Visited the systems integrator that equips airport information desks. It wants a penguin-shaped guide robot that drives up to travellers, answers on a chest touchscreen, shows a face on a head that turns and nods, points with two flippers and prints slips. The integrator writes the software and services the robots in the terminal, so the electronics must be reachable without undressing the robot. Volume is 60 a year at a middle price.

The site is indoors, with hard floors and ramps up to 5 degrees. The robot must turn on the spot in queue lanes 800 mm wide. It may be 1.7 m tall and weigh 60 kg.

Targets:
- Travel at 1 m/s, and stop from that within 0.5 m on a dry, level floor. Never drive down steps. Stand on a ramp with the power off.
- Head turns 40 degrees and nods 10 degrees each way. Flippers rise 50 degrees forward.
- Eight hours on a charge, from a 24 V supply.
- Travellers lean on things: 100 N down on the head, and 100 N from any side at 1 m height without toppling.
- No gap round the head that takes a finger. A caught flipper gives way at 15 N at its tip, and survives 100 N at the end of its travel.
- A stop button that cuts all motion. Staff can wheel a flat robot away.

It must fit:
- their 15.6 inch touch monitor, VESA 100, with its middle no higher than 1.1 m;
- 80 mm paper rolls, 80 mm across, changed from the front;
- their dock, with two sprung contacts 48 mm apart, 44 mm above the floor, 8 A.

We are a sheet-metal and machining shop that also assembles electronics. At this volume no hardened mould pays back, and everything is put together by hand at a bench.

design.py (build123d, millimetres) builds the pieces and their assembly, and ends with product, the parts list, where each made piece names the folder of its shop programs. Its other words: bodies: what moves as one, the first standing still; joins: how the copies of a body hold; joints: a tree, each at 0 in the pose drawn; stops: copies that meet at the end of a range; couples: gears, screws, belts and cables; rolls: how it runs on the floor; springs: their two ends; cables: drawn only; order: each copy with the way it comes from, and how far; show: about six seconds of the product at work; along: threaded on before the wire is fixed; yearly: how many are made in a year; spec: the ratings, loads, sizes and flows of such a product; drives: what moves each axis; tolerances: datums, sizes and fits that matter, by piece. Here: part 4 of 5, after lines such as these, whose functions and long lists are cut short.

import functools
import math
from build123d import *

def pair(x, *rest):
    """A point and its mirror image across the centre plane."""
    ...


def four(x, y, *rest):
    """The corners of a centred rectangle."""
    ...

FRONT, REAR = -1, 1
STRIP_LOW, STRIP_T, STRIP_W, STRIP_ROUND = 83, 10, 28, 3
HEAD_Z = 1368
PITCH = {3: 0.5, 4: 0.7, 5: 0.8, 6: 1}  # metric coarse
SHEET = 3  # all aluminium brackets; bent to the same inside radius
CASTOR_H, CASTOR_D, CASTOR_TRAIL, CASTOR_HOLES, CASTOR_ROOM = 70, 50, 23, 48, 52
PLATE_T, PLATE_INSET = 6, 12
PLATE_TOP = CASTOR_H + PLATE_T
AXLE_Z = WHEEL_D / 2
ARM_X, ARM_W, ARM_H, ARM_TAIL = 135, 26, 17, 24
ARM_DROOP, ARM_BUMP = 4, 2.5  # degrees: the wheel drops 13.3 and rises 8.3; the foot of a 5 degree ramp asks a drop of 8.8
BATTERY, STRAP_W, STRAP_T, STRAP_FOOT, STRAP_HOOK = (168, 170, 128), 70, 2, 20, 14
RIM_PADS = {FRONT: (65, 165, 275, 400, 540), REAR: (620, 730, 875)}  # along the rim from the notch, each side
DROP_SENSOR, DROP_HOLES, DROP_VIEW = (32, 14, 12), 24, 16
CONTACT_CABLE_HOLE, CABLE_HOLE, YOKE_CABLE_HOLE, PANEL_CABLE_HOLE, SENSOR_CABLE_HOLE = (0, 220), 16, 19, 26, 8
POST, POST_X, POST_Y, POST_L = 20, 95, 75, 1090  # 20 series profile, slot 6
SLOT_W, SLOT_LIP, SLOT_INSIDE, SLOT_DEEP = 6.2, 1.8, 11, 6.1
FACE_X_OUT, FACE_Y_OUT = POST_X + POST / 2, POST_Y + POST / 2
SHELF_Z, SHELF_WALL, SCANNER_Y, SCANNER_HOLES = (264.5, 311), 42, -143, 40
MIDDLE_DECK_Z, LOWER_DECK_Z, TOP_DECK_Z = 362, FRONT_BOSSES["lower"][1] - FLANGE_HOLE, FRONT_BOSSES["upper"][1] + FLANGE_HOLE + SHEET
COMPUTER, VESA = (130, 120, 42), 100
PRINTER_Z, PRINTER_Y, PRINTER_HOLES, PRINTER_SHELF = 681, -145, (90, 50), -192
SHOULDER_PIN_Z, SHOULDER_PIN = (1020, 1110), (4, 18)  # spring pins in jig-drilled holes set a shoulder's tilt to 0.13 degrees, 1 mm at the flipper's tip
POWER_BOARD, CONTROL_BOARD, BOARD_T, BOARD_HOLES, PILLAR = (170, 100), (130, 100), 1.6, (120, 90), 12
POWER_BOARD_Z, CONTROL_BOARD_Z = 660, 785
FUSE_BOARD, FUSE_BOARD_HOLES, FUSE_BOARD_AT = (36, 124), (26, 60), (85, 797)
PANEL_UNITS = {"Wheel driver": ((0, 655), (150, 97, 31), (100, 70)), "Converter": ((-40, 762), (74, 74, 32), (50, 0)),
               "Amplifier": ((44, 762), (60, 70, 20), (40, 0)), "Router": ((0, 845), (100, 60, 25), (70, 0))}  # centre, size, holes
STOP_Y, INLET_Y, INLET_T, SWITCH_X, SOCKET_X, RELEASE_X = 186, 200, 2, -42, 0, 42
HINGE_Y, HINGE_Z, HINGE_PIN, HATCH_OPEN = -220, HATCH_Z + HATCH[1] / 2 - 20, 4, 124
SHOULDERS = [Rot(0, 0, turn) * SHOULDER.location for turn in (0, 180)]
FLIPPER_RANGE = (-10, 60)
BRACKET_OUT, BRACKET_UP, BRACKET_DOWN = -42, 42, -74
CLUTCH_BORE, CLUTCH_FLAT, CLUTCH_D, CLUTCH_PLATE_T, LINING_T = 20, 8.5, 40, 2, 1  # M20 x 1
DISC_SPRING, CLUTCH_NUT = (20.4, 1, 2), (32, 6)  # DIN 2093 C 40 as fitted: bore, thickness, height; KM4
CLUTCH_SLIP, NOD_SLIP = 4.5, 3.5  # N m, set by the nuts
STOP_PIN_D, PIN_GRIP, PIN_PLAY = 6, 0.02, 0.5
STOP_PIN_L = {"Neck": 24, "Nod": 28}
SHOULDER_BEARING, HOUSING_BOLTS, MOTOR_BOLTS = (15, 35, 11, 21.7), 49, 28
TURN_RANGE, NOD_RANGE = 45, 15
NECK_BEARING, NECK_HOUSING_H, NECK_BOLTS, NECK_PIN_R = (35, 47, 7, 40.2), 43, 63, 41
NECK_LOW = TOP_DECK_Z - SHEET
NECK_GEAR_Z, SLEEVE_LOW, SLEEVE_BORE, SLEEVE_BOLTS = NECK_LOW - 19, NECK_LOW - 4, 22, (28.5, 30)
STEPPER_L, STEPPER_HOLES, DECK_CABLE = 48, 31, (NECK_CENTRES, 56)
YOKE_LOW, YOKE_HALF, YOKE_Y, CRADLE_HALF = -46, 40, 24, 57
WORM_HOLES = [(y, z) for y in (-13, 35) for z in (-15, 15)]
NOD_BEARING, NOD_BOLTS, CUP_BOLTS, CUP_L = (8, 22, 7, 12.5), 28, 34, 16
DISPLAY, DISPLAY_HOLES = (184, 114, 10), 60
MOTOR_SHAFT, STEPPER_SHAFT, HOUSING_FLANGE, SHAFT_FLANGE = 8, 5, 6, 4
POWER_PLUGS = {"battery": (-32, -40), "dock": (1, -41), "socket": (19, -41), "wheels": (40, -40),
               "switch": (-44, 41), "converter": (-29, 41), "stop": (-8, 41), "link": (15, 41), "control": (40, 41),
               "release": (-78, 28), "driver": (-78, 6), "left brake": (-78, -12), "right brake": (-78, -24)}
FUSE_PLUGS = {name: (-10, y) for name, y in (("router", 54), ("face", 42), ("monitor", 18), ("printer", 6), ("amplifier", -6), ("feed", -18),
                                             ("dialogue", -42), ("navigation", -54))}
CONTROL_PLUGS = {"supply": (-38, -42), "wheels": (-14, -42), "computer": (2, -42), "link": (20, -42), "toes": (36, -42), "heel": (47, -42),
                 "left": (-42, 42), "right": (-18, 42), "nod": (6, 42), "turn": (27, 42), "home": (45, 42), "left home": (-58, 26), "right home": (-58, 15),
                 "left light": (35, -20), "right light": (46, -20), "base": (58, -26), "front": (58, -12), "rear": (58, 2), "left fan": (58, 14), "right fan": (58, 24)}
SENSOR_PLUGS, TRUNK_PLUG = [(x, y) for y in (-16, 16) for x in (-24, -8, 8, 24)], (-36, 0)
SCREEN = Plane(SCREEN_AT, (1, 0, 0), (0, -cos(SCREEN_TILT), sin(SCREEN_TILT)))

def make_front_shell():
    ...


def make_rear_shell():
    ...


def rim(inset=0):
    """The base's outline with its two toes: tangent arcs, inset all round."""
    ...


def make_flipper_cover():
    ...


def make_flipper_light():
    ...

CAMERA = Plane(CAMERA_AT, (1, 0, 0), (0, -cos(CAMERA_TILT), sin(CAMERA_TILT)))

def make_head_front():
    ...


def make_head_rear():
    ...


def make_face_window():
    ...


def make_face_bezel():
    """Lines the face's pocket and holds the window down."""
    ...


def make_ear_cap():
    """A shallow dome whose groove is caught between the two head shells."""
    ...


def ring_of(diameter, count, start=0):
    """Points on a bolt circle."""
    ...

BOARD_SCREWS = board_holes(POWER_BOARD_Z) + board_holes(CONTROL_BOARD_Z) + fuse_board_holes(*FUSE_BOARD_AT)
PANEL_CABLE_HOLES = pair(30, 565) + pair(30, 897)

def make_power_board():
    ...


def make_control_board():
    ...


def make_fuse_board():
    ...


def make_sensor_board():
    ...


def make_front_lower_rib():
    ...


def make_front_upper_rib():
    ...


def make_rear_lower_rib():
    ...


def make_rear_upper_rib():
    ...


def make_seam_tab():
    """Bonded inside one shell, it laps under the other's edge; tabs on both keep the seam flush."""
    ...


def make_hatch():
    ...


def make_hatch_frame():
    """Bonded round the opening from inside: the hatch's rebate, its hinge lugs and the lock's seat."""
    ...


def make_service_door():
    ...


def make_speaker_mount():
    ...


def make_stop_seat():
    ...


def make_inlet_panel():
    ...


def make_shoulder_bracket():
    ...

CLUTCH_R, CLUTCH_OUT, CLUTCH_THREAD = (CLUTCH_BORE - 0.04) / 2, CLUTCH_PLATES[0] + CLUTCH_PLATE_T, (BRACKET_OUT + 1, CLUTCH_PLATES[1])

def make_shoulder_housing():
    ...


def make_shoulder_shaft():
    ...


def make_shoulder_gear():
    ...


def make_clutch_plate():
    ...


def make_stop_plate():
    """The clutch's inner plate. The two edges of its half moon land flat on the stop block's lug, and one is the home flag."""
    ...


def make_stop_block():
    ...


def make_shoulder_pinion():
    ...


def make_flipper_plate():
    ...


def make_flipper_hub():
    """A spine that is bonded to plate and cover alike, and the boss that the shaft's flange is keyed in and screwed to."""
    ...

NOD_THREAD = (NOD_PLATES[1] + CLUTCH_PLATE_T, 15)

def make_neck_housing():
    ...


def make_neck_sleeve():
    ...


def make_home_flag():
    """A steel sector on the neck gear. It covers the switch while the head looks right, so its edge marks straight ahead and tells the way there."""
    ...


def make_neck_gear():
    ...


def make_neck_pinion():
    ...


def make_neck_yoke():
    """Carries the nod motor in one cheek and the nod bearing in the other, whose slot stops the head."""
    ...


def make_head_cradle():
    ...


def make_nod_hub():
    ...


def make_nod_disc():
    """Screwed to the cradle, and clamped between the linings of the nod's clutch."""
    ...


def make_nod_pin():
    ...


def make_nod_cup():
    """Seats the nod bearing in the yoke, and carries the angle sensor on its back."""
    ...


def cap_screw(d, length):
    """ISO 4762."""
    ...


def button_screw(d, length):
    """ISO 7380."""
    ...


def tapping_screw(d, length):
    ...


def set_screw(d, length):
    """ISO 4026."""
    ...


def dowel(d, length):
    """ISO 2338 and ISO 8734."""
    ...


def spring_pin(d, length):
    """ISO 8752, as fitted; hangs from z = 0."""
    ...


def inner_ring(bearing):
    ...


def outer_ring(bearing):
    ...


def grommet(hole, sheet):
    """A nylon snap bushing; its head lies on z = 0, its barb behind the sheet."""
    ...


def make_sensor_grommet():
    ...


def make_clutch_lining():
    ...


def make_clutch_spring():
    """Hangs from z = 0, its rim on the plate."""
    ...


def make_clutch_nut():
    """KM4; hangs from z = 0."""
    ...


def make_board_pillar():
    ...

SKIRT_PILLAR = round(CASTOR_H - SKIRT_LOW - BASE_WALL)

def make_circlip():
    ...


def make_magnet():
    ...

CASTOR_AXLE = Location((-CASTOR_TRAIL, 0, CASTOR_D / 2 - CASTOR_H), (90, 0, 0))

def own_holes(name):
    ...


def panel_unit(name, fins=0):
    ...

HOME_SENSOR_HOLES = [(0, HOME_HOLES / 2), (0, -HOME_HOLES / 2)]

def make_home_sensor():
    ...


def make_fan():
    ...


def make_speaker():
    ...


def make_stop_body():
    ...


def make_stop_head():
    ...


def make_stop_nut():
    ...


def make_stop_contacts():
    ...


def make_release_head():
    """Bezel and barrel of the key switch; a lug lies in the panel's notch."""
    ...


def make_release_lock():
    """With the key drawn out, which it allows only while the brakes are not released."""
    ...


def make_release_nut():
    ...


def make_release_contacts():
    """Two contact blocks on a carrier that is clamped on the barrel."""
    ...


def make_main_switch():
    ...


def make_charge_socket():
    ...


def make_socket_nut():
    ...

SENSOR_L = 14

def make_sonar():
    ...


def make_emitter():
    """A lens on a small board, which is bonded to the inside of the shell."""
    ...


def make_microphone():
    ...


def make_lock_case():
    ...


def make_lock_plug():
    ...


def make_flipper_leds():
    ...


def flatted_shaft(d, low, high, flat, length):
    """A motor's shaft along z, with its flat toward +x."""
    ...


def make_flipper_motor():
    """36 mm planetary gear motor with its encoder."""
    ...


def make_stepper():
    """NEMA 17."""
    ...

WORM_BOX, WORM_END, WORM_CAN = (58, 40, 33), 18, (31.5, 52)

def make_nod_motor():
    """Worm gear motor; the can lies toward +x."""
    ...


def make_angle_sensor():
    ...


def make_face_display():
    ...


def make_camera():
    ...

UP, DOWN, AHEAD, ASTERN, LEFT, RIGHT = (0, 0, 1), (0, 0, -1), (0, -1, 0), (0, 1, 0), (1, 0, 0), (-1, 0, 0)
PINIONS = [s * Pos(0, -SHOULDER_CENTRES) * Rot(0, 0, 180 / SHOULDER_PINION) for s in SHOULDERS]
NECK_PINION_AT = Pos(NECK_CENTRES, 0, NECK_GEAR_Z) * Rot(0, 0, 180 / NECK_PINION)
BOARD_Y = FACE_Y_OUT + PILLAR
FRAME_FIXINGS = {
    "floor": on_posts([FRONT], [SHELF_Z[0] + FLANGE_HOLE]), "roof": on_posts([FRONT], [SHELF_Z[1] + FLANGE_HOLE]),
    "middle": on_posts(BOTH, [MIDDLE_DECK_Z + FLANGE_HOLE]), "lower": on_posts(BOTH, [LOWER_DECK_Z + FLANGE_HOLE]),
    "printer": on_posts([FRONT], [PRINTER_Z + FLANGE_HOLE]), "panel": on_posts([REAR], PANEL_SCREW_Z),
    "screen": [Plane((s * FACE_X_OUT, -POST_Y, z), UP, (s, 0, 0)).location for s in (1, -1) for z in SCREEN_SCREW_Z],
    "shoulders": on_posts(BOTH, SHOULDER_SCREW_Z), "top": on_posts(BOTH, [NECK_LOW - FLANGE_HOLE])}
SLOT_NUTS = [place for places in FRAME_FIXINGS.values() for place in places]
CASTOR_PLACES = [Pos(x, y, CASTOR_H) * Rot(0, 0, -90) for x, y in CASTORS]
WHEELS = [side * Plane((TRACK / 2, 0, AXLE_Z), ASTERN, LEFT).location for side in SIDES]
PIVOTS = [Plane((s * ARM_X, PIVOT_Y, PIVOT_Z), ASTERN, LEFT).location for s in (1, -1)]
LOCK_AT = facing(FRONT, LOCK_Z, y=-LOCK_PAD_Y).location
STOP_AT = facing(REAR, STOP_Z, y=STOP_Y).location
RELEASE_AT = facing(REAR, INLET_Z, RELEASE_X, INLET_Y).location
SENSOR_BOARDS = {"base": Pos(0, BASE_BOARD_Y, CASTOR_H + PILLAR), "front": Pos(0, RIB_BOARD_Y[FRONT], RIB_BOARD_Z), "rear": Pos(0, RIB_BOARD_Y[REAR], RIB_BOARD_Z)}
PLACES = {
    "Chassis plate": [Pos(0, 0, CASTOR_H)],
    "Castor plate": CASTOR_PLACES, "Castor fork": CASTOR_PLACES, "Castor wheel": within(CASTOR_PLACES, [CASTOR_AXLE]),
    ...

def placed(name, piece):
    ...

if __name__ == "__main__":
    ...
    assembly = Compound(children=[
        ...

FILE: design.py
        *placed("Converter", panel_unit("Converter", 4)),  # Converter
        *placed("Amplifier", panel_unit("Amplifier")),  # Amplifier
        *placed("Router", panel_unit("Router")),  # Router
        *placed("Unit screw", button_screw(3, 8)),  # Unit screw
        *placed("Board pillar", make_board_pillar()),  # Board pillar
        *placed("Board screw", button_screw(3, 6)),  # Board screw
        *placed("Power board", make_power_board()),  # Power board
        *placed("Control board", make_control_board()),  # Control board
        *placed("Fuse board", make_fuse_board()),  # Fuse board
        *placed("Sensor board", make_sensor_board()),  # Sensor board
        *placed("Rib screw", tapping_screw(2.9, 9.5)),  # Rib screw
        *placed("Door standoff screw", cap_screw(4, 10)),  # Door standoff screw
        *placed("Shoulder bracket", make_shoulder_bracket()),  # Shoulder bracket
        *placed("Shoulder housing", make_shoulder_housing()),  # Shoulder housing
        *placed("Shoulder shaft", make_shoulder_shaft()),  # Shoulder shaft
        *placed("Shoulder gear", make_shoulder_gear()),  # Shoulder gear
        *placed("Shoulder housing screw", button_screw(4, 8)),  # Shoulder housing screw
        *placed("Shoulder bearing inner", inner_ring(SHOULDER_BEARING)),  # Shoulder bearing inner
        *placed("Shoulder bearing outer", outer_ring(SHOULDER_BEARING)),  # Shoulder bearing outer
        *placed("Shoulder circlip", make_circlip()),  # Shoulder circlip
        *placed("Stop plate", make_stop_plate()),  # Stop plate
        *placed("Stop block", make_stop_block()),  # Stop block
        *placed("Stop block screw", cap_screw(4, 10)),  # Stop block screw
        *placed("Shoulder pin", spring_pin(*SHOULDER_PIN)),  # Shoulder pin
        *placed("Clutch plate", make_clutch_plate()),  # Clutch plate
        *placed("Clutch lining", make_clutch_lining()),  # Clutch lining
        *placed("Clutch spring", make_clutch_spring()),  # Clutch spring
        *placed("Clutch nut", make_clutch_nut()),  # Clutch nut
        *placed("Flipper motor", make_flipper_motor()),  # Flipper motor
        *placed("Flipper motor shaft", flatted_shaft(MOTOR_SHAFT, -7, 20, 7, 15)),  # Flipper motor shaft
        *placed("Flipper motor screw", button_screw(3, 8)),  # Flipper motor screw
        *placed("Shoulder pinion", make_shoulder_pinion()),  # Shoulder pinion
        *placed("Pinion set screw", set_screw(4, 5)),  # Pinion set screw
        *placed("Nod set screw", set_screw(5, 6)),  # Nod set screw
        *placed("Flipper cover", make_flipper_cover()),  # Flipper cover
        *placed("Flipper plate", make_flipper_plate()),  # Flipper plate
        *placed("Flipper hub", make_flipper_hub()),  # Flipper hub
        *placed("Flipper light", make_flipper_light()),  # Flipper light
        *placed("Flipper LED tape", make_flipper_leds()),  # Flipper LED tape
        *placed("Flipper screw", tapping_screw(3.5, 13)),  # Flipper screw
        *placed("Neck housing", make_neck_housing()),  # Neck housing
        *placed("Neck housing screw", button_screw(4, 8)),  # Neck housing screw
        *placed("Neck bearing inner", inner_ring(NECK_BEARING)),  # Neck bearing inner
        *placed("Neck bearing outer", outer_ring(NECK_BEARING)),  # Neck bearing outer
        *placed("Neck sleeve", make_neck_sleeve()),  # Neck sleeve
        *placed("Neck gear", make_neck_gear()),  # Neck gear
        *placed("Neck gear screw", cap_screw(3, 20)),  # Neck gear screw
        *placed("Neck stop pin", dowel(STOP_PIN_D, STOP_PIN_L["Neck"])),  # Neck stop pin
        *placed("Home flag", make_home_flag()),  # Home flag
        *placed("Home flag screw", button_screw(3, 6)),  # Home flag screw
        *placed("Neck stepper", make_stepper()),  # Neck stepper
        *placed("Neck stepper shaft", flatted_shaft(STEPPER_SHAFT, -7, 24, 4.5, 15)),  # Neck stepper shaft
        *placed("Stepper screw", button_screw(3, 6)),  # Stepper screw
        *placed("Neck pinion", make_neck_pinion()),  # Neck pinion
        *placed("Neck set screw", set_screw(3, 5)),  # Neck set screw
        *placed("Home switch", make_home_sensor()),  # Home switch
        *placed("Home switch screw", button_screw(3, 6)),  # Home switch screw
        *placed("Neck yoke", make_neck_yoke()),  # Neck yoke
        *placed("Yoke screw with thread lock", cap_screw(4, 10)),  # Yoke screw with thread lock
        *placed("Nod motor", make_nod_motor()),  # Nod motor
        *placed("Nod motor shaft", flatted_shaft(MOTOR_SHAFT, -WORM_BOX[2], 15, 7, 12)),  # Nod motor shaft
        *placed("Nod motor screw", button_screw(4, 8)),  # Nod motor screw
        *placed("Nod cup", make_nod_cup()),  # Nod cup
        *placed("Nod cup screw", button_screw(3, 8)),  # Nod cup screw
        *placed("Nod bearing inner", inner_ring(NOD_BEARING)),  # Nod bearing inner
        *placed("Nod bearing outer", outer_ring(NOD_BEARING)),  # Nod bearing outer
        *placed("Nod angle sensor", make_angle_sensor()),  # Nod angle sensor
        *placed("Angle sensor screw", button_screw(3, 6)),  # Angle sensor screw
        *placed("Head cradle", make_head_cradle()),  # Head cradle
        *placed("Nod hub", make_nod_hub()),  # Nod hub
        *placed("Nod disc", make_nod_disc()),  # Nod disc
        *placed("Nod disc screw", button_screw(3, 6)),  # Nod disc screw
        *placed("Nod pin", make_nod_pin()),  # Nod pin
        *placed("Nod stop pin", dowel(STOP_PIN_D, STOP_PIN_L["Nod"])),  # Nod stop pin
        *placed("Sensor magnet", make_magnet()),  # Sensor magnet
        *placed("Nod flange screw", button_screw(3, 10)),  # Nod flange screw
        *placed("Face display", make_face_display()),  # Face display
        *placed("Display screw", button_screw(3, 8)),  # Display screw
        *placed("Head front", make_head_front()),  # Head front
        *placed("Head rear", make_head_rear()),  # Head rear
        *placed("Face bezel", make_face_bezel()),  # Face bezel
        *placed("Ear cap", make_ear_cap()),  # Ear cap
        *placed("Face window", make_face_window()),  # Face window
        *placed("Camera", make_camera()),  # Camera
        *placed("Camera screw", tapping_screw(2.9, 9.5)),  # Camera screw
        *placed("Cradle screw", tapping_screw(3.5, 13)),  # Cradle screw
        *placed("Head screw", tapping_screw(3.5, 13)),  # Head screw
        *placed("Front shell", make_front_shell()),  # Front shell
        *placed("Rear shell", make_rear_shell()),  # Rear shell
        *placed("Front lower rib", make_front_lower_rib()),  # Front lower rib
        *placed("Front upper rib", make_front_upper_rib()),  # Front upper rib
        *placed("Rear lower rib", make_rear_lower_rib()),  # Rear lower rib
        *placed("Rear upper rib", make_rear_upper_rib()),  # Rear upper rib
        *placed("Hatch", make_hatch()),  # Hatch
        *placed("Hatch frame", make_hatch_frame()),  # Hatch frame
        *placed("Service door", make_service_door()),  # Service door
        *placed("Speaker mount", make_speaker_mount()),  # Speaker mount
        *placed("Stop seat", make_stop_seat()),  # Stop seat
        *placed("Inlet panel", make_inlet_panel()),  # Inlet panel
        *placed("Front shell screw", tapping_screw(4.2, 16)),  # Front shell screw
        *placed("Rear shell screw with thread lock", cap_screw(4, 10)),  # Rear shell screw with thread lock
        *placed("Hinge pin", dowel(4, 24)),  # Hinge pin
        *placed("Hatch lock case", make_lock_case()),  # Hatch lock case
        *placed("Hatch lock plug", make_lock_plug()),  # Hatch lock plug
        *placed("Lock screw", tapping_screw(2.9, 9.5)),  # Lock screw
        *placed("Range sensor", make_sonar()),  # Range sensor
        *placed("Infrared emitter", make_emitter()),  # Infrared emitter
        *placed("Floor sensor", make_emitter()),  # Floor sensor
        *placed("Dock receiver", make_emitter()),  # Dock receiver
        *placed("Microphone", make_microphone()),  # Microphone
        *placed("Door screw", cap_screw(4, 10)),  # Door screw
        *placed("Fan", make_fan()),  # Fan
        *placed("Fan screw", tapping_screw(3.5, 22)),  # Fan screw
        *placed("Speaker", make_speaker()),  # Speaker
        *placed("Speaker screw", tapping_screw(3.5, 9.5)),  # Speaker screw
        *placed("Stop button body", make_stop_body()),  # Stop button body
        *placed("Stop button head", make_stop_head()),  # Stop button head
        *placed("Stop button nut", make_stop_nut()),  # Stop button nut
        *placed("Stop button contacts", make_stop_contacts()),  # Stop button contacts
        *placed("Brake release head", make_release_head()),  # Brake release head
        *placed("Brake release lock", make_release_lock()),  # Brake release lock
        *placed("Brake release nut", make_release_nut()),  # Brake release nut
        *placed("Brake release contacts", make_release_contacts()),  # Brake release contacts
        *placed("Chassis grommet", grommet(CABLE_HOLE, PLATE_T)),  # Chassis grommet
        *placed("Yoke grommet", grommet(YOKE_CABLE_HOLE, SHEET)),  # Yoke grommet
        *placed("Deck grommet", grommet(CABLE_HOLE, SHEET)),  # Deck grommet
        *placed("Panel grommet", grommet(PANEL_CABLE_HOLE, SHEET)),  # Panel grommet
        *placed("Sensor grommet", make_sensor_grommet()),  # Sensor grommet
        *placed("Seam tab", make_seam_tab()),  # Seam tab
        *placed("Main switch", make_main_switch()),  # Main switch
        *placed("Charge socket", make_charge_socket()),  # Charge socket
        *placed("Charge socket nut", make_socket_nut()),  # Charge socket nut
    ])


# ---------------------------------------------------------------- the product

WHITE, NYLON, GLOW = "#e8e8e6 paint", "light grey plastic", "#d6ee5a plastic"


def made(name, material, finish, **more):
    return {name: {"folder": name.lower().replace(" ", "_"), "material": material, "finish": finish, **more}}


def standard(size, *names):
    return {name: {"bought": size} for name in names}


def unit(bought, material, finish, grams, threads=None):
    return {"bought": bought, "material": material, "finish": finish, "grams": grams, **({"threads": threads} if threads else {})}


def thread(d, points, start, end, male=False, pitch=None):
    return [{"male": male, "d": d, "pitch": pitch or PITCH[d], "from": [x, y, start], "to": [x, y, end]} for x, y in points]


def copies(name, first=1, last=None):
    return [f"{name}-{k}" for k in range(first, (last or len(PLACES[name])) + 1)]


def share(k, *names, of=2):
    """The k-th equal share of the copies of each piece: one side's, or one castor's."""
    return [c for name in names for n in [len(PLACES[name]) // of] for c in copies(name, k * n + 1, (k + 1) * n)]


def every(*names):
    return [c for name in names for c in copies(name)]


def point(place, x=0, y=0, z=0):
    return [round(v, 3) for v in (place * Pos(x, y, z)).position]


def axis(place, sign=1):
    return [round(sign * v, 6) for v in Plane(place).z_dir]


ON_AXIS = [(0, 0)]
CASTOR_UNIT = "plate castor with ball swivel, rubber wheel 50, height 70, holes 48 x 48, 40 kg"
HUB_MOTOR = "6.5 inch brushless hub motor 24 V 150 W, 4 N m rated, 10 N m peak, Hall sensors, 1024 line encoder and power-off brake 24 V 6 W, 6 N m"
GEAR_MOTOR = "36 mm DC planetary gear motor with Hall encoder, 24 V 20 W, 60 rpm, 3 N m peak"
STEPPER = "NEMA 17 bipolar stepper motor, 48 long, 1.68 A, 0.55 N m"
WORM_MOTOR = "self-locking DC worm gear motor, 24 V 10 W, 10 rpm, 3.5 N m"
MONITOR_UNIT = "15.6 inch open-frame touch monitor 12 V 10 W, VESA 100"
STOP_UNIT = "latching mushroom emergency stop switch for a 22 mm hole, two NC contacts, 10 A"
RELEASE_UNIT = "key switch for a 22 mm hole, two maintained positions, key free in the first, 1 NO + 1 NC, 10 A"
SOCKET_UNIT = "round charging socket M16 x 1, three poles, 7 A"
LOCK_UNIT = "flange-mounted quarter-turn cam lock 13 mm with detent"

PIECES = {
    **made("Front shell", "ABS", WHITE),
    **made("Rear shell", "ABS", WHITE),
    **made("Base cover", "ABS", WHITE),
    **made("Skirt", "ABS", WHITE),
    **made("Flipper cover", "ABS", WHITE),
    **made("Flipper plate", "ABS", WHITE),
    **made("Head front", "PA12", WHITE),
    **made("Head rear", "PA12", WHITE),
    **made("Ear cap", "PA12", WHITE),
    **made("Hatch", "PA12", WHITE),
    **made("Service door", "PA12", WHITE),
    **made("Inlet panel", "PA12", WHITE),
    **made("Stop seat", "PA12", "yellow paint"),
    **made("Face bezel", "PA12", "dark grey plastic"),
    **made("Face window", "acrylic", "clear"),
    **made("Light strip", "PC", GLOW),
    **made("Flipper light", "resin", GLOW),
    **made("Flipper hub", "PA12", NYLON),
    **made("Hatch frame", "PA12", NYLON),
    **made("Speaker mount", "PA12", NYLON),
    **made("Front lower rib", "PA12", NYLON),
    **made("Front upper rib", "PA12", NYLON),
    **made("Rear lower rib", "PA12", NYLON),
    **made("Rear upper rib", "PA12", NYLON),
    **made("Contact block", "PA12", NYLON),
    **made("Seam tab", "PA12", NYLON),
    **made("Chassis plate", "mild steel S235", "black paint"),
    **made("Battery strap", "mild steel S235", "zinc steel"),
    **made("Droop pad", "rubber NR", "black rubber"),
    **made("Battery pad", "foam", "black rubber"),
    **made("Clutch plate", "stainless steel 304", "stainless steel"),
    **made("Wheel spring", "spring steel", "blackened steel"),
    **made("Middle deck", "aluminium 5052-H32", "aluminium"),
    **made("Lower deck", "aluminium 5052-H32", "aluminium"),
    **made("Top deck", "aluminium 5052-H32", "aluminium"),
    **made("Printer shelf", "aluminium 5052-H32", "aluminium"),
    **made("Screen bracket", "aluminium 5052-H32", "aluminium"),
    **made("Equipment panel", "aluminium 5052-H32", "aluminium"),
    **made("Shoulder bracket", "aluminium 5052-H32", "aluminium"),
    **made("Neck yoke", "aluminium 5052-H32", "aluminium"),
    **made("Head cradle", "aluminium 5052-H32", "aluminium"),
    **made("Scanner shelf", "aluminium 5052-H32", "grey paint"),
    **made("Post", "aluminium 6063-T6", "aluminium"),
    **made("Swing arm", "aluminium 6061-T6", "aluminium"),
    **made("Axle cap", "aluminium 6061-T6", "aluminium"),
    **made("Pivot block", "aluminium 6061-T6", "aluminium"),
    **made("Standoff", "aluminium 6061-T6", "aluminium"),
    **made("Shoulder housing", "aluminium 6061-T6", "aluminium"),
    **made("Neck housing", "aluminium 6061-T6", "aluminium"),
    **made("Neck sleeve", "aluminium 6061-T6", "aluminium"),
    **made("Nod cup", "aluminium 6061-T6", "aluminium"),
    **made("Shoulder shaft", "aluminium 7075-T6", "aluminium", threads=thread(CLUTCH_BORE, ON_AXIS, *CLUTCH_THREAD, True, 1)),
    **made("Shoulder gear", "aluminium 7075-T6", "aluminium"),
    **made("Nod hub", "aluminium 7075-T6", "aluminium", threads=thread(CLUTCH_BORE, ON_AXIS, *NOD_THREAD, True, 1)),
    **made("Nod pin", "aluminium 7075-T6", "aluminium"),
    **made("Spring post", "free-cutting steel 11SMnPb30", "zinc steel"),
    **made("Shoulder pinion", "steel C45", "blackened steel"),
    **made("Neck pinion", "brass C360", "brass"),
    **made("Charging contact", "brass C360", "nickel"),
    **made("Neck gear", "aluminium 7075-T6", "aluminium"),
    **made("Power board", "FR4", "green"),
    **made("Control board", "FR4", "green"),
    **made("Sensor board", "FR4", "green"),
    **made("Heel cover", "ABS", WHITE),
    **made("Heel strip", "PC", GLOW),
    **made("Rim pad", "PA12", NYLON),
    **made("Toe window", "PA12", "white plastic"),
    **made("Stop plate", "steel C45", "blackened steel"),
    **made("Nod disc", "stainless steel 304", "stainless steel"),
    **made("Skid", "acetal (POM)", "black plastic"),
    **made("Stop block", "aluminium 6061-T6", "aluminium"),
    **made("Home flag", "steel DC01", "zinc steel"),
    **made("Fuse board", "FR4", "green"),
    **standard("ISO4762 M6x8", "Castor screw"),
    **standard("ISO4762 M5x35", "Pivot block screw"),
    **standard("ISO4762 M6x35", "Axle cap screw"),
    **standard("ISO4762 M6x16", "Spring post screw", "Skid screw"),
    **standard("ISO7089 M6", "Skid washer"),
    **standard("ISO4762 M3x12", "Drop sensor screw"),
    **standard("ISO4762 M4x12", "Standoff screw"),
    **standard("ISO4762 M5x20", "Post screw"),
    **standard("ISO4762 M3x20", "Neck gear screw"),
    **standard("ISO4762 M4x10", "Door standoff screw", "Yoke screw with thread lock", "Rear shell screw with thread lock", "Door screw", "Stop block screw"),
    **standard("ISO7380 M5x12", "Frame screw"),
    **standard("ISO7380 M5x8", "Strap screw"),
    **standard("ISO7380 M4x10", "Cover screw", "Skirt screw", "Contact screw"),
    **standard("ISO7380 M4x8", "Computer screw", "Printer screw", "Monitor screw", "Shoulder housing screw", "Neck housing screw", "Nod motor screw"),
    **standard("ISO7380 M3x10", "Nod flange screw"),
    **standard("ISO7380 M3x8", "Scanner screw", "Unit screw", "Flipper motor screw", "Nod cup screw", "Display screw"),
    **standard("ISO7380 M3x6", "Board screw", "Stepper screw", "Home switch screw", "Angle sensor screw", "Nod disc screw", "Home flag screw"),
    **standard("TAPPING 4.2x22", "Rim screw"),
    **standard("TAPPING 4.2x16", "Contact block screw", "Front shell screw"),
    **standard("TAPPING 3.5x13", "Flipper screw", "Cradle screw", "Head screw"),
    **standard("TAPPING 3.5x22", "Fan screw"),
    **standard("TAPPING 3.5x9.5", "Speaker screw"),
    **standard("TAPPING 2.9x9.5", "Camera screw", "Lock screw", "Rib screw"),
    **standard("ISO4026 M5x6", "Nod set screw"),
    **standard("ISO4026 M4x5", "Pinion set screw", "Pivot set screw"),
    **standard("ISO4026 M3x5", "Neck set screw"),
    **standard("ISO2338 10x55", "Pivot pin"),
    **standard("ISO2338 4x24", "Hinge pin"),
    "Shoulder bearing inner": unit("sealed ball bearing 6202, 15 x 35 x 11", "bearing steel", "steel", 15),
    "Shoulder bearing outer": unit("sealed ball bearing 6202, 15 x 35 x 11", "bearing steel", "steel", 30),
    **standard("BEARING 608", "Nod bearing inner", "Nod bearing outer"),
    **standard("CLINCH M4", "Clinch nut"),
    **standard("STANDOFF M3x12", "Board pillar"),
    **standard("MAGNET 5x2", "Sensor magnet"),  # magnetised across its diameter
    **{f"{name} stop pin": unit(f"hardened dowel pin ISO 8734, {STOP_PIN_D} m6 x {length}", "bearing steel 100Cr6, hardened", "steel", round(0.22 * length, 1))
       for name, length in STOP_PIN_L.items()},
    "Shoulder pin": unit("slotted spring pin ISO 8752 4 x 18, heavy duty, 11.24 kN", "spring steel", "oiled spring steel", 1.05),
    "Clutch lining": unit("friction lining for a torque limiter, 40 x 20 x 1", "phenolic laminate", "brown", 1.6),
    "Clutch spring": unit("disc spring DIN 2093 C 40, 40 x 20.4 x 1, free height 2.3", "spring steel", "blackened steel", 7.3),
    "Clutch nut": unit("slotted lock nut KM4, M20 x 1, with thread lock", "steel C45", "blackened steel", 19, thread(CLUTCH_BORE, ON_AXIS, 0, -CLUTCH_NUT[1], False, 1)),
    "Contact lug": unit("ring terminal M4 for 1.5 mm2", "copper", "tin", 0.9),
    "Sensor grommet": unit(f"push-in rubber grommet for a {SENSOR_CABLE_HOLE} mm hole", "rubber", "black rubber", 0.4),
    "Neck bearing inner": unit("sealed ball bearing 6807, 35 x 47 x 7", "bearing steel", "steel", 12),
    "Neck bearing outer": unit("sealed ball bearing 6807, 35 x 47 x 7", "bearing steel", "steel", 17),
    "Slot nut": unit("T-slot nut with spring ball for 20 profile, slot 6, M5", "mild steel", "zinc steel", 3.4, thread(5, ON_AXIS, 1 - SLOT_LIP, -5)),
    "Skirt pillar": unit("male-female hexagon standoff M4 x 35 + 6, brass", "brass", "brass", 12.5,
                         thread(4, ON_AXIS, 0, -PLATE_T, True) + thread(4, ON_AXIS, SKIRT_PILLAR, SKIRT_PILLAR - 8)),
    "Pivot bush": unit("flanged sintered bush 10 x 16 x 10, flange 22 x 3", "sintered bronze SINT-A50, oil-soaked", "bronze", 11.6),
    "Shoulder circlip": unit("shaft circlip DIN 471 15 x 1, groove 14.3 x 1.1", "spring steel", "blackened steel", 0.7),
    **{name: unit(f"nylon snap bushing (grommet) for a {hole} mm hole in {sheet} mm sheet", "pa6", "black plastic", 0.8) for name, hole, sheet in (
        ("Chassis grommet", CABLE_HOLE, PLATE_T), ("Deck grommet", CABLE_HOLE, SHEET), ("Yoke grommet", YOKE_CABLE_HOLE, SHEET), ("Panel grommet", PANEL_CABLE_HOLE, SHEET))},
    "Castor plate": unit(CASTOR_UNIT, "zinc steel", "zinc steel", 86),
    "Castor fork": unit(CASTOR_UNIT, "zinc steel", "zinc steel", 93),
    "Castor wheel": unit(CASTOR_UNIT, "rubber", "grey", 33),
    "Hub motor stator": unit(HUB_MOTOR, "steel and copper", "steel", 1500),
    "Hub motor brake": unit(HUB_MOTOR, "steel and copper", "zinc steel", 350),
    "Hub motor rotor": unit(HUB_MOTOR, "aluminium and magnets", "aluminium", 950),
    "Hub motor tyre": unit(HUB_MOTOR, "rubber", "black rubber", 400),
    "Battery": unit("lithium battery pack 24 V 30 Ah with protection board (BMS) and thermistor", "lithium cells in a steel case", "blue paint", 5400),
    "Drop sensor": unit("infrared time-of-flight drop sensor 5 V", "ABS", "black plastic", 8, thread(3, pair(DROP_HOLES / 2, 0), 0, 7)),
    "Toe sensor": unit("60 GHz radar obstacle sensor, 80 degrees wide, 1.5 m, USB", "ABS", "black plastic", 10, thread(3, pair(DROP_HOLES / 2, 0), 0, 7)),
    "Base LED tape": unit("self-adhesive LED tape 24 V 2.4 W", "polyimide circuit", GLOW, 12),
    "Heel LED tape": unit("self-adhesive LED tape 24 V 1.8 W", "polyimide circuit", GLOW, 9),
    "Flipper LED tape": unit("self-adhesive LED sheet 24 V 1 W", "polyimide circuit", GLOW, 5),
    "Laser scanner": unit("360 degree laser scanner (lidar) 5 V 2 W, 25 m", "PC", "#14141e plastic", 190, thread(3, four(SCANNER_HOLES / 2, SCANNER_HOLES / 2), 0, 6)),
    "Computer": unit("fanless computer 12 V 15 W, 8 GB, with inertial sensor", "aluminium", "dark grey paint", 750, thread(4, four(VESA / 2, VESA / 2), 0, 6)),
    "Printer": unit("kiosk thermal printer 80 mm with cutter and roll stand, 12 V", "steel and ABS", "black paint", 900,
                    thread(4, four(PRINTER_HOLES[0] / 2, PRINTER_HOLES[1] / 2), 0, 6)),
    "Paper roll": {**unit("thermal paper roll 80 x 80", "paper", "white", 290), "prop": True},
    "Monitor panel": unit(MONITOR_UNIT, "glass", "#18d8e8 plastic", 750),
    "Monitor case": unit(MONITOR_UNIT, "steel", "black paint", 550, thread(4, four(VESA / 2, VESA / 2), 0, 6)),
    "Wheel driver": unit("dual hub motor driver 24 V, 2 x 15 A, RS-485, two high-side brake outputs", "aluminium", "black paint", 420, thread(3, own_holes("Wheel driver"), 0, 6)),
    "Converter": unit("DC-DC converter 24 V to 12 V 10 A, with current limit and low-battery cut-out", "aluminium", "aluminium", 270, thread(3, own_holes("Converter"), 0, 6)),
    "Amplifier": unit("audio amplifier 12 V 2 x 5 W", "aluminium", "black paint", 70, thread(3, own_holes("Amplifier"), 0, 6)),
    "Router": unit("wireless router 12 V 3 W", "ABS", "white plastic", 120, thread(3, own_holes("Router"), 0, 6)),
    "Flipper motor": unit(GEAR_MOTOR, "steel and zinc", "steel", 409, thread(3, ring_of(MOTOR_BOLTS, 4, 45), 0, -7)),
    "Flipper motor shaft": unit(GEAR_MOTOR, "steel C45", "steel", 11),
    "Neck stepper": unit(STEPPER, "aluminium and laminated steel", "black paint", 366, thread(3, four(STEPPER_HOLES / 2, STEPPER_HOLES / 2), 0, -4.5)),
    "Neck stepper shaft": unit(STEPPER, "stainless steel 303", "steel", 4.1),
    "Nod motor": unit(WORM_MOTOR, "zinc alloy", "zinc alloy", 390, thread(4, WORM_HOLES, 0, -6)),
    "Nod motor shaft": unit(WORM_MOTOR, "steel", "steel", 18.7),
    "Home switch": unit("inductive home switch 5 V, flat case, top sensing, range 3 mm", "PBT", "black plastic", 6, thread(3, HOME_SENSOR_HOLES, 0, 4)),
    "Nod angle sensor": unit("magnetic angle encoder module 3.3 V, analogue output", "FR4", "green", 5),
    "Face display": unit("8 inch LCD module 12 V 3 W with video board", "glass and steel", "#ffffff plastic", 230, thread(3, four(DISPLAY_HOLES / 2, DISPLAY_HOLES / 2), 0, 6)),
    "Camera": unit("8 megapixel wide-angle USB camera module", "glass and FR4", "#26262e plastic", 25),
    "Hatch lock case": unit(LOCK_UNIT, "zinc alloy", WHITE, 16),
    "Hatch lock plug": unit(LOCK_UNIT, "zinc alloy", WHITE, 18),
    "Range sensor": unit("ultrasonic range sensor 16 mm, 5 V", "aluminium", "dark grey paint", 6),
    "Infrared emitter": unit("infrared emitter 11 mm, 5 V", "PC", "#f4f0ff plastic", 2),
    "Floor sensor": unit("multi-zone infrared time-of-flight sensor 11 mm, 60 degrees wide, 4 m, USB", "PC", "#f4f0ff plastic", 3),
    "Dock receiver": unit("two-sector infrared dock beacon receiver 11 mm, 5 V", "PC", "black plastic", 2),
    "Microphone": unit("USB microphone array module", "ABS", "dark grey plastic", 10),
    "Fan": unit("axial fan 60 x 60 x 15, 24 V 1.6 W, 28 m3/h", "pbt, glass-filled", "black plastic", 41),
    "Speaker": unit("2.5 inch loudspeaker with square frame, 4 ohm 5 W", "zinc steel", "black paint", 138),
    "Stop button body": unit(STOP_UNIT, "pa6", "black plastic", 14, thread(22, ON_AXIS, -16, -0.5, True, 1.5)),
    "Stop button head": unit(STOP_UNIT, "pa6", "red plastic", 14),
    "Stop button nut": unit(STOP_UNIT, "pa6", "grey plastic", 4, thread(22, ON_AXIS, -9, -3, False, 1.5)),
    "Stop button contacts": unit(STOP_UNIT, "pa6", "grey plastic", 28),
    "Brake release head": unit(RELEASE_UNIT, "pa6", "black plastic", 12, thread(22, ON_AXIS, -INLET_T, -16, True, 1.5)),
    "Brake release lock": unit(RELEASE_UNIT, "zinc alloy", "chrome", 24),
    "Brake release nut": unit(RELEASE_UNIT, "pa6", "grey plastic", 2.5, thread(22, ON_AXIS, -INLET_T, -INLET_T - 5, False, 1.5)),
    "Brake release contacts": unit(RELEASE_UNIT, "pa6", "grey plastic", 31),
    "Main switch": unit("snap-in round on-off rocker switch 16 A", "pa6", "black plastic", 8.5),
    "Charge socket": unit(SOCKET_UNIT, "zinc alloy, nickel plated", "nickel", 12, thread(16, ON_AXIS, -2, 9.5, True, 1)),
    "Charge socket nut": unit(SOCKET_UNIT, "brass, nickel plated", "nickel", 1.4, thread(16, ON_AXIS, 0, 2, False, 1))}

HANDS = ("left", "right")
CORNERS = ("front left", "front right", "rear left", "rear right")
FLIPPER_SKIN = ("Flipper cover", "Flipper plate", "Flipper hub", "Flipper light", "Flipper LED tape")
CLUTCHES = [plates + share(k, "Clutch lining", "Clutch spring", "Clutch nut", of=3)  # left, right, nod
            for k, plates in enumerate((["Clutch plate-1"], ["Clutch plate-2"], copies("Clutch plate", 3)))]
BODIES = {
    "frame": ["Chassis plate-1"],
    **{f"{hand} swing arm": share(k, "Swing arm", "Pivot bush", "Axle cap", "Axle cap screw", "Hub motor stator", "Hub motor brake") for k, hand in enumerate(HANDS)},
    **{f"{hand} wheel": share(k, "Hub motor rotor", "Hub motor tyre") for k, hand in enumerate(HANDS)},
    **{f"{corner} fork": share(k, "Castor fork", of=4) for k, corner in enumerate(CORNERS)},
    **{f"{corner} castor": share(k, "Castor wheel", of=4) for k, corner in enumerate(CORNERS)},
    **{f"{hand} flipper": share(k, *FLIPPER_SKIN, "Flipper screw", "Shoulder shaft", "Shoulder circlip", "Shoulder bearing inner",
                                "Stop plate", "Shoulder gear") + CLUTCHES[k] for k, hand in enumerate(HANDS)},
    **{f"{hand} pinion": share(k, "Shoulder pinion", "Flipper motor shaft", "Pinion set screw") for k, hand in enumerate(HANDS)},
    "neck": every("Neck sleeve", "Neck gear", "Neck gear screw", "Neck stop pin", "Neck bearing inner", "Neck yoke", "Yoke grommet", "Yoke screw with thread lock", "Nod motor", "Nod motor screw",
                  "Nod cup", "Nod cup screw", "Nod bearing outer", "Nod angle sensor", "Angle sensor screw", "Home flag", "Home flag screw"),
    "neck pinion": every("Neck pinion", "Neck stepper shaft", "Neck set screw"),
    "head": every("Head cradle", "Nod hub", "Nod pin", "Sensor magnet", "Nod flange screw", "Nod motor shaft", "Nod bearing inner", "Face display", "Display screw",
                  "Head front", "Head rear", "Ear cap", "Face window", "Face bezel", "Camera", "Camera screw", "Cradle screw", "Head screw", "Nod set screw",
                  "Nod disc", "Nod disc screw", "Nod stop pin") + CLUTCHES[2],
    "hatch": ["Hatch-1"], "lock": ["Hatch lock plug-1"], "stop button": ["Stop button head-1"], "brake release": ["Brake release lock-1"]}


def joined(how, to, *names):
    return [[name, to, how] for name in names]


RIM_PAD_COPIES = {FRONT: copies("Rim pad", 1, 2 * len(RIM_PADS[FRONT])), REAR: copies("Rim pad", 2 * len(RIM_PADS[FRONT]) + 1)}
ON_PANEL = len(BOARD_SCREWS)  # pillars and screws; the rest stand on the chassis
JOINS = [
    *[j for k in (0, 1) for n in [k + 1] for j in (
        *joined("press", f"Swing arm-{n}", *share(k, "Pivot bush")),
        [f"Hub motor stator-{n}", f"Axle cap-{n}", "clamp"], [f"Droop pad-{n}", "Chassis plate-1", "glue"],
        *joined("press", f"Shoulder housing-{n}", *share(k, "Shoulder bearing outer")),
        *joined("press", f"Shoulder bracket-{n}", *copies("Shoulder pin")[k::2]), [f"Shoulder circlip-{n}", f"Shoulder shaft-{n}", "snap"],
        *joined("press", f"Post-{n}", *share(0, "Shoulder pin")[k::2]), *joined("press", f"Post-{n + 2}", *share(1, "Shoulder pin")[k::2]),
        *joined("glue", f"Flipper plate-{n}", *share(k, "Flipper cover", "Flipper hub", "Flipper light", "Flipper LED tape")),
        [f"Flipper hub-{n}", f"Flipper cover-{n}", "glue"])],
    *joined("glue", "Light strip-1", "Base cover-1", "Base LED tape-1", *RIM_PAD_COPIES[FRONT]),
    *joined("glue", "Heel strip-1", "Heel cover-1", "Heel LED tape-1", *RIM_PAD_COPIES[REAR]), ["Toe window-1", "Skirt-1", "glue"],
    *joined("press", "Lower deck-1", *share(0, "Clinch nut")), *joined("press", "Top deck-1", *share(1, "Clinch nut")),
    *joined("press", "Equipment panel-1", *copies("Board pillar", 1, ON_PANEL)), *joined("press", "Chassis plate-1", *copies("Board pillar", ON_PANEL + 1)),
    *joined("press", "Neck housing-1", *copies("Neck bearing outer")),
    ["Neck stop pin-1", "Neck gear-1", "press"], ["Nod bearing outer-1", "Nod cup-1", "press"], ["Nod stop pin-1", "Nod pin-1", "press"],
    ["Sensor magnet-1", "Nod pin-1", "glue"], ["Face bezel-1", "Head front-1", "glue"], ["Paper roll-1", "Printer-1", "rests"],
    *joined("glue", "Front shell-1", *every("Front lower rib", "Front upper rib", "Hatch frame", "Infrared emitter", "Floor sensor", "Microphone"), *copies("Range sensor", 1, 4)),
    *joined("glue", "Hatch frame-1", *copies("Hinge pin")),
    *joined("glue", "Rear shell-1", *every("Rear lower rib", "Rear upper rib", "Speaker mount", "Stop seat", "Inlet panel", "Dock receiver"), *copies("Range sensor", 5)),
    *joined("glue", "Front shell-1", *share(0, "Seam tab")), *joined("glue", "Rear shell-1", *share(1, "Seam tab")),
    *joined("press", "Chassis plate-1", *copies("Sensor grommet")), ["Battery pad-1", "Battery strap-1", "glue"], ["Main switch-1", "Inlet panel-1", "snap"],
    ["Chassis grommet-1", "Chassis plate-1", "snap"], ["Deck grommet-1", "Scanner shelf-2", "snap"], ["Yoke grommet-1", "Neck yoke-1", "snap"],
    *joined("snap", "Top deck-1", *copies("Deck grommet", 2)), *joined("snap", "Equipment panel-1", *copies("Panel grommet"))]


def hinge(name, on, moves, at, way, **more):
    return {"name": name, "type": "hinge", "on": on, "moves": moves, "at": list(at), "axis": list(way), **more}


FORWARD = [axis(s, sign) for s, sign in zip(SHOULDERS, (-1, 1))]  # a flipper swings forward about these
JOINTS = [
    *[j for k, hand in enumerate(HANDS) for j in (
        hinge(f"{hand} suspension", "frame", f"{hand} swing arm", point(PIVOTS[k]), LEFT, range=[-ARM_DROOP, ARM_BUMP]),
        hinge(f"{hand} wheel", f"{hand} swing arm", f"{hand} wheel", point(WHEELS[k]), LEFT),
        hinge(f"{hand} flipper", "frame", f"{hand} flipper", point(SHOULDERS[k], z=BRACKET_OUT), FORWARD[k], range=list(FLIPPER_RANGE)),
        hinge(f"{hand} pinion", "frame", f"{hand} pinion", point(PINIONS[k], z=BRACKET_OUT), FORWARD[k]))],
    *[j for corner, place in zip(CORNERS, CASTOR_PLACES) for j in (
        hinge(f"{corner} swivel", "frame", f"{corner} fork", point(place), UP),
        hinge(f"{corner} castor", f"{corner} fork", f"{corner} castor", point(place * CASTOR_AXLE), LEFT))],
    hinge("head turn", "frame", "neck", (0, 0, NECK_LOW), UP, range=[-TURN_RANGE, TURN_RANGE]),
    hinge("neck pinion", "frame", "neck pinion", point(NECK_PINION_AT), UP),
    hinge("head nod", "neck", "head", (0, 0, HEAD_Z), LEFT, range=[-NOD_RANGE, NOD_RANGE]),
    hinge("hatch lock", "frame", "lock", point(LOCK_AT), AHEAD, range=[0, 90], holds_by=["Hatch lock plug-1", "Hatch lock case-1"]),
    hinge("hatch", "frame", "hatch", (0, HINGE_Y, HINGE_Z), RIGHT, range=[0, HATCH_OPEN], after={"hatch lock": 90}, holds_by="hand"),
    hinge("brake release", "frame", "brake release", point(RELEASE_AT), AHEAD, range=[0, 90], holds_by=["Brake release lock-1", "Brake release head-1"]),
    {"name": "stop button", "type": "slide", "on": "frame", "moves": "stop button", "at": point(STOP_AT), "axis": AHEAD, "range": [0, 5],
     "holds_by": ["Stop button head-1", "Stop button body-1"]}]

# Torques are the motors' own, times the spur ratio, less a tenth for the gears. The clutches set the peak of flippers and nod.
# The stepper gives 0.35 N m in microsteps at the driver's 1.5 A, and is rated at four fifths of that.
# Speeds are the controller's.
DRIVES = [
    *[{"joint": f"{hand} wheel", "by": share(k, "Hub motor stator", "Hub motor rotor"), "rated": 4, "peak": 10, "speed": 700, "brake": True}
      for k, hand in enumerate(HANDS)],
    *[{"joint": f"{hand} flipper", "by": share(k, "Flipper motor", "Flipper motor shaft"), "rated": 3, "peak": CLUTCH_SLIP, "speed": 45} for k, hand in enumerate(HANDS)],
    {"joint": "head turn", "by": ["Neck stepper-1", "Neck stepper shaft-1"], "rated": 1, "peak": 1.25, "speed": 60},
    {"joint": "head nod", "by": ["Nod motor-1", "Nod motor shaft-1"], "rated": 3, "peak": NOD_SLIP, "speed": 40}]


def put(names, way=None, travel=40):
    return {"put": [names] if isinstance(names, str) else names, **({"from": list(way), "travel": travel} if way else {})}


def group(name, way, travel, *steps):
    return [{"group": name, "steps": list(steps)}, put(f"@{name}", way, travel)]

def driven(names, travel=40):
    """Screws, pins and sensors go in along their own axes; those that point the same way in one step."""
    ways = {}
    for name in names:
        piece, _, number = name.rpartition("-")
        ways.setdefault(tuple(axis(PLACES[piece][int(number) - 1])), []).append(name)
    return [put(some, way, travel) for way, some in ways.items()]


def fixings(name, key):
    first = SLOT_NUTS.index(FRAME_FIXINGS[key][0]) + 1
    return copies(name, first, first + len(FRAME_FIXINGS[key]) - 1)


def slot_nuts(key):
    """They slide down the posts to the datum holes, where their balls keep them."""
    return put(fixings("Slot nut", key), UP, round(PLATE_TOP + POST_L + 20 - FRAME_FIXINGS[key][0].position.Z))


def frame_screws(key):
    return driven(fixings("Frame screw", key), 15)


def wheel_steps(k):
    bushes = share(k, "Pivot bush")
    return group(f"{HANDS[k]} wheel unit", UP, 200,
                 put(share(k, "Swing arm")), *driven(bushes, 15), put(share(k, "Pivot block"), DOWN, 50), put(share(k, "Pivot pin"), (LEFT, RIGHT)[k], 60),
                 *driven(share(k, "Pivot set screw"), 10),
                 put(share(k, "Hub motor stator", "Hub motor brake", "Hub motor rotor", "Hub motor tyre"), DOWN, 120), put(share(k, "Axle cap"), DOWN, 100), *driven(share(k, "Axle cap screw")))


def shoulder_steps(k):
    out, back = axis(SHOULDERS[k]), axis(SHOULDERS[k], -1)
    inner, outer = share(k, "Shoulder bearing inner"), share(k, "Shoulder bearing outer")
    return group(f"{HANDS[k]} shoulder", (LEFT, RIGHT)[k], 160,
                 put(share(k, "Shoulder housing")), put([inner[0], outer[0]], out, 15), put([inner[1], outer[1]], back, 15),
                 put(share(k, "Shoulder bracket"), out, 130), *driven(share(k, "Shoulder housing screw"), 15),
                 put(share(k, "Stop block"), out, 15), *driven(share(k, "Stop block screw"), 15),
                 put(f"Home switch-{k + 2}", out, 15), *driven(share(k + 1, "Home switch screw", of=3), 10),
                 put(share(k, "Flipper motor", "Flipper motor shaft"), back, 130), *driven(share(k, "Flipper motor screw"), 15),
                 put(share(k, "Shoulder pinion"), out, 25), *driven(share(k, "Pinion set screw"), 10))


def flipper_steps(k):
    out, back, side = axis(SHOULDERS[k]), axis(SHOULDERS[k], -1), (LEFT, RIGHT)[k]
    plate, *linings, spring, nut = CLUTCHES[k]
    return [*group(f"{HANDS[k]} flipper unit", out, 90,
                   put(share(k, "Flipper plate")), put(share(k, "Flipper hub"), out, 30), put(share(k, "Flipper light", "Flipper LED tape"), side, 30),
                   put(share(k, "Flipper cover"), side, 130), put(share(k, "Shoulder shaft"), back, 30), *driven(share(k, "Flipper screw"), 20),
                   *[put(c, back, 60) for c in (plate, linings[0], *share(k, "Shoulder gear"), linings[1], *share(k, "Stop plate"), spring, nut)]),
            put(share(k, "Shoulder circlip"), back, 12)]


def nod_clutch_steps():
    """Built and set on the bench."""
    inner, outer, *linings, spring, nut = CLUTCHES[2]
    return group("nod clutch", LEFT, 25, put("Nod hub-1"), *[put(c, LEFT, 25) for c in (inner, linings[0], "Nod disc-1", linings[1], outer, spring, nut)])


def base_steps(side, strip, tape, cover):
    """Each half of the base cover comes in level round the standing frame, and is let down on its pads."""
    return [{"group": cover.lower(), "steps": [put(f"{strip}-1"), put(RIM_PAD_COPIES[side], DOWN, 15), put(f"{tape}-1", UP, 15), put(f"{cover}-1", UP)]},
            {"put": [f"@{cover.lower()}"], "path": [[0, 0, 8], [0, side * 420, 0]]}]


def rib_steps(k, name, way):
    return group(name.lower(), way, 230, put(f"{name}-1"), put(f"Sensor board-{k + 2}", UP, 15), *driven(share(k, "Rib screw"), 12))


def inward(name, first=1, last=None):
    """Sensors and tabs are put into a shell from inside."""
    return [put(c, axis(place, -1), 25) for c, place in zip(copies(name, first, last), PLACES[name][first - 1:])]


# Cover and skirt screws clamp ABS, which liquid thread lock cracks: they have a dry nylon patch (DIN 267-28), and are only snugged.
# Every other screw and set screw that goes into metal is fitted with medium thread lock. Gear teeth are greased; the clutch linings stay dry.
ORDER = [
    put("Chassis plate-1"), put(copies("Board pillar", ON_PANEL + 1), DOWN, 15), put(every("Chassis grommet", "Sensor grommet"), UP, 15),
    *[put(share(k, "Castor plate", "Castor fork", "Castor wheel", of=4), DOWN) for k in range(4)], *driven(copies("Castor screw"), 12),
    put(every("Drop sensor", "Toe sensor", "Skirt pillar"), DOWN), *driven(copies("Drop sensor screw"), 15),
    put("Sensor board-1", UP), *driven(copies("Board screw", ON_PANEL + 1), 10),
    *group("charging contacts", DOWN, 40, put("Contact block-1"), *driven(copies("Charging contact"), 25), *driven(copies("Contact lug")), *driven(copies("Contact screw"))),
    *driven(copies("Contact block screw"), 20), put(copies("Droop pad"), UP),
    *wheel_steps(0), *wheel_steps(1), *driven(copies("Pivot block screw")),
    put(copies("Wheel spring"), UP, 70), put(copies("Spring post"), UP, 100), *driven(copies("Spring post screw"), 20),
    put(copies("Post"), UP, 100), *driven(copies("Post screw"), 25), put(copies("Standoff", 1, 4), UP, 100), *driven(copies("Standoff screw"), 15),
    slot_nuts("floor"), put("Scanner shelf-1", AHEAD, 120), *frame_screws("floor"), slot_nuts("roof"),
    *group("scanner", AHEAD, 120, put("Scanner shelf-2"), put("Deck grommet-1", UP, 10), put("Laser scanner-1", DOWN), *driven(copies("Scanner screw"), 12)), *frame_screws("roof"),
    slot_nuts("middle"),
    *group("navigation computer", UP, 820, put("Middle deck-1"), put("Computer-1", UP, 50), *driven(share(0, "Computer screw"), 12)), *frame_screws("middle"),
    slot_nuts("lower"),
    *group("dialogue computer", UP, 740, put("Lower deck-1"), *driven(share(0, "Clinch nut"), 8), put("Computer-2", UP, 50), *driven(share(1, "Computer screw"), 12)),
    *frame_screws("lower"), slot_nuts("printer"),
    *group("printer", AHEAD, 150, put("Printer shelf-1"), put("Printer-1", UP, 50), *driven(copies("Printer screw"), 12)),
    *frame_screws("printer"), {"put": ["Paper roll-1"], "path": [[0, 0, 5], [0, -120, 0]]}, slot_nuts("panel"),
    *group("equipment", ASTERN, 60, put("Equipment panel-1"), put(copies("Panel grommet"), ASTERN, 10),
           put(copies("Board pillar", 1, ON_PANEL), AHEAD, 15), put(every(*PANEL_UNITS), AHEAD), *driven(copies("Unit screw"), 12),
           put(every("Power board", "Control board", "Fuse board"), ASTERN), *driven(copies("Board screw", 1, ON_PANEL), 10),
           put(copies("Standoff", 5), ASTERN), *driven(copies("Door standoff screw"), 15)),
    *frame_screws("panel"), slot_nuts("shoulders"),
    *shoulder_steps(0), *shoulder_steps(1), *driven(copies("Shoulder pin"), 22), *frame_screws("shoulders"), slot_nuts("screen"),
    *group("screen", AHEAD, 120, put("Screen bracket-1"), put(every("Monitor panel", "Monitor case"), axis(SCREEN.location)), *driven(copies("Monitor screw"), 12)),
    *frame_screws("screen"), slot_nuts("top"),
    *group("neck drive", UP, 60,
           put("Neck housing-1"), put(["Neck bearing inner-1", "Neck bearing outer-1"], DOWN, 15), put(["Neck bearing inner-2", "Neck bearing outer-2"], UP, 15),
           put("Top deck-1", DOWN), *driven(copies("Neck housing screw"), 12), *driven(share(1, "Clinch nut"), 8), put(copies("Deck grommet", 2), UP, 10),
           put(every("Neck stepper", "Neck stepper shaft"), UP, 70), put("Home switch-1", DOWN), *driven(copies("Stepper screw") + share(0, "Home switch screw", of=3), 10),
           put("Neck pinion-1", DOWN), *driven(["Neck set screw-1"], 10), put("Neck sleeve-1", UP, 60),
           *group("neck gear unit", DOWN, 40, put("Neck gear-1"), put("Neck stop pin-1", UP, 12), put("Home flag-1", UP, 20), *driven(copies("Home flag screw"), 10)),
           *driven(copies("Neck gear screw"), 25)),
    *frame_screws("top"),
    *flipper_steps(0), *flipper_steps(1),
    *group("yoke", UP, 30, put("Nod cup-1"), put(every("Nod bearing inner", "Nod bearing outer"), RIGHT, 15), put("Nod angle sensor-1", LEFT, 10),
           *driven(copies("Angle sensor screw"), 10), put("Neck yoke-1", RIGHT, 10), put("Yoke grommet-1", UP, 10), *driven(copies("Nod cup screw"), 12)),
    *driven(copies("Yoke screw with thread lock"), 15),
    {"put": every("Nod motor", "Nod motor shaft"), "path": [[-16, 0, 0], [0, 0, 70]]}, *driven(copies("Nod motor screw"), 12),
    *group("cradle", AHEAD, 160, put("Head cradle-1"), put("Face display-1", AHEAD), *driven(copies("Display screw"), 12)),
    *nod_clutch_steps(), *group("nod pin", RIGHT, 45, put("Nod pin-1"), put("Nod stop pin-1", LEFT, 12), put("Sensor magnet-1", LEFT, 6)),
    *driven(every("Nod disc screw", "Nod flange screw"), 12), *driven(["Nod set screw-1"], 10),
    *group("face", AHEAD, 160, put("Head front-1"), put("Face window-1", AHEAD), put("Face bezel-1", AHEAD),
           put("Camera-1", axis(CAMERA.location, -1), 30), *driven(copies("Camera screw"), 12)),
    *driven(copies("Cradle screw"), 18), put(copies("Ear cap"), ASTERN, 70), put("Head rear-1", ASTERN, 160), *driven(copies("Head screw"), 120),
    *base_steps(FRONT, "Light strip", "Base LED tape", "Base cover"), *base_steps(REAR, "Heel strip", "Heel LED tape", "Heel cover"),
    *driven(copies("Cover screw"), 15), *driven(copies("Rim screw"), 25),
    *group("skirt", DOWN, 100, put("Skirt-1"), put("Toe window-1", AHEAD, 20)), *driven(copies("Skirt screw"), 15),
    put(copies("Skid"), DOWN, 60), *driven(copies("Skid washer"), 60), *driven(copies("Skid screw"), 75),
    *group("front", AHEAD, 260, put("Front shell-1"), *inward("Range sensor", 1, 4), *inward("Infrared emitter"), *inward("Floor sensor"), *inward("Microphone"),
           *inward("Seam tab", 1, 4), *rib_steps(0, "Front lower rib", ASTERN), put("Front upper rib-1", ASTERN, 200),
           *group("hatch unit", ASTERN, 250, put("Hatch frame-1"), put(every("Hatch lock case", "Hatch lock plug"), ASTERN), *driven(copies("Lock screw"), 10),
                  {"put": ["Hatch-1"], "path": [[0, 0, 14], [0, -40, 0]]}, put("Hinge pin-1", LEFT, 30), put("Hinge pin-2", RIGHT, 30))),
    *driven(copies("Front shell screw"), 20),
    # The battery goes in last, from behind: over the heel cover, down between the posts, and forward until the strap hooks.
    {"group": "battery", "steps": [put("Battery strap-1"), put("Battery pad-1", DOWN, 150), put("Battery-1", DOWN, 150)]},
    {"put": ["@battery"], "path": [[0, STRAP_HOOK + 1, 0], [0, 0, 115], [0, 360, 0]]}, *driven(copies("Strap screw"), 140),
    *group("back", ASTERN, 260, put("Rear shell-1"), *inward("Range sensor", 5), *inward("Dock receiver"), *inward("Seam tab", 5),
           *rib_steps(1, "Rear lower rib", AHEAD), put(every("Rear upper rib", "Speaker mount", "Stop seat", "Inlet panel"), AHEAD, 230),
           put(copies("Speaker"), AHEAD), *driven(copies("Speaker screw"), 12),
           put(every("Stop button body", "Stop button head"), ASTERN), put("Stop button nut-1", AHEAD), put("Stop button contacts-1", AHEAD),
           put(every("Brake release head", "Brake release lock"), ASTERN), put("Brake release nut-1", AHEAD), put("Brake release contacts-1", AHEAD),
           put("Main switch-1", ASTERN), put("Charge socket-1", AHEAD), put("Charge socket nut-1", ASTERN)),
    *driven(copies("Rear shell screw with thread lock"), 140),
    *group("door", ASTERN, 50, put("Service door-1"), put(copies("Fan"), AHEAD), *driven(copies("Fan screw"), 25)), *driven(copies("Door screw"), 50)]


def cable(d, colour, *route):
    """A cable along straight legs with round corners. A body's name in the route carries the points after it."""
    body, corners = "frame", []
    for item in route:
        if isinstance(item, str):
            body = item
        else:
            corners.append((body, Vector(*item)))
    through = []
    for k, ((start_body, a), (end_body, b)) in enumerate(zip(corners, corners[1:])):
        way, length = (b - a).normalized(), (b - a).length
        ends = (k > 0) + (k < len(corners) - 2)
        back = min(3.6 * d, 0.9 * length / max(ends, 1))
        for name, p in ((start_body, a + way * back * (k > 0)), (end_body, b - way * back * (k < len(corners) - 2))):
            through.append([name, [round(v, 1) for v in p], [round(v, 3) for v in way]])
    return {"d": d, "finish": f"{colour} rubber", "through": through}


def plug(name, out):
    """The way out of a board's plug, to this far behind the robot's centre."""
    board, key = name.split(maxsplit=1)
    plugs, x, z = {"power": (POWER_PLUGS, 0, POWER_BOARD_Z), "control": (CONTROL_PLUGS, 0, CONTROL_BOARD_Z), "fuse": (FUSE_PLUGS, *FUSE_BOARD_AT)}[board]
    return [(x - plugs[key][0], y, z + plugs[key][1]) for y in (BOARD_Y + BOARD_T, out)]


def from_fuse_board(d, name, y, *way):
    """A 12 V lead: out of its plug, round the panel's edge and forward to y."""
    start, (x, out, z) = plug(f"fuse {name}", 114 + 4 * d)
    return cable(d, "black", start, (x, out, z), (x + 8 * d, out, z), (x + 8 * d, y, z), *way)


def from_hub(hand, s, y):
    """The way from the end of a hub motor's axle, over a loop for the arm's travel, up between the posts."""
    return [f"{hand} swing arm", (s * (ARM_X - ARM_W / 2 - 6), y, AXLE_Z), (s * 92, y, AXLE_Z), (s * 94, y, 125),
            "frame", (s * 96, y + 36, 165 - y), (s * 96, y + 36, 215 + y), (s * 94, y, 270), (s * 94, y, 515)]


def front_of(name, x=0, z=0, out=25):
    """The way out of a unit on the equipment panel."""
    (ux, uz), size, _ = PANEL_UNITS[name]
    return [(ux + x, FACE_Y_OUT - size[2], uz + z), (ux + x, FACE_Y_OUT - size[2] - out, uz + z)]


def computer_top(x, y, rise=40):
    return [(x, y, LOWER_DECK_Z + COMPUTER[2]), (x, y, LOWER_DECK_Z + COMPUTER[2] + rise)]


def up_the_neck(x, y):
    return [(x, y, NECK_GEAR_Z - 45), "neck", (x, y, HEAD_Z + YOKE_LOW + 22)]


def into(board, at, rise=30):
    """The way down into a socket of a sensor board."""
    return [point(SENSOR_BOARDS[board], *at, BOARD_T + z) for z in (rise, 0)]


def from_shell(place, board, k, *way):
    return cable(2.5, "grey", point(place, z=-SENSOR_L), point(place, z=-SENSOR_L - 25), *way, *into(board, SENSOR_PLUGS[k]))


def from_chassis(at, k, *way):
    return cable(3, "grey", (*at, CASTOR_H), (*at, 120), *way, *into("base", SENSOR_PLUGS[k], 40))


def to_tape(run):
    """The way down to the LED tape, this far round the right side of the rim."""
    half = [rim(STRIP_W + inset)[1] for inset in (2, 22)]
    on = half[0] @ (run / half[0].length)
    near = half[1].closest_points(Vertex(on))[0]
    return [(-near.X, near.Y, STRIP_LOW + 26), (-near.X, near.Y, STRIP_LOW + 5), (-on.X, on.Y, STRIP_LOW + 5)]


DRIVER_LOW = PANEL_UNITS["Wheel driver"][0][1] - PANEL_UNITS["Wheel driver"][1][1] / 2
NAVIGATION_Z = MIDDLE_DECK_Z + COMPUTER[2] / 2
LOW_HOLE, HIGH_HOLE = PANEL_CABLE_HOLES[0][1], PANEL_CABLE_HOLES[-1][1]
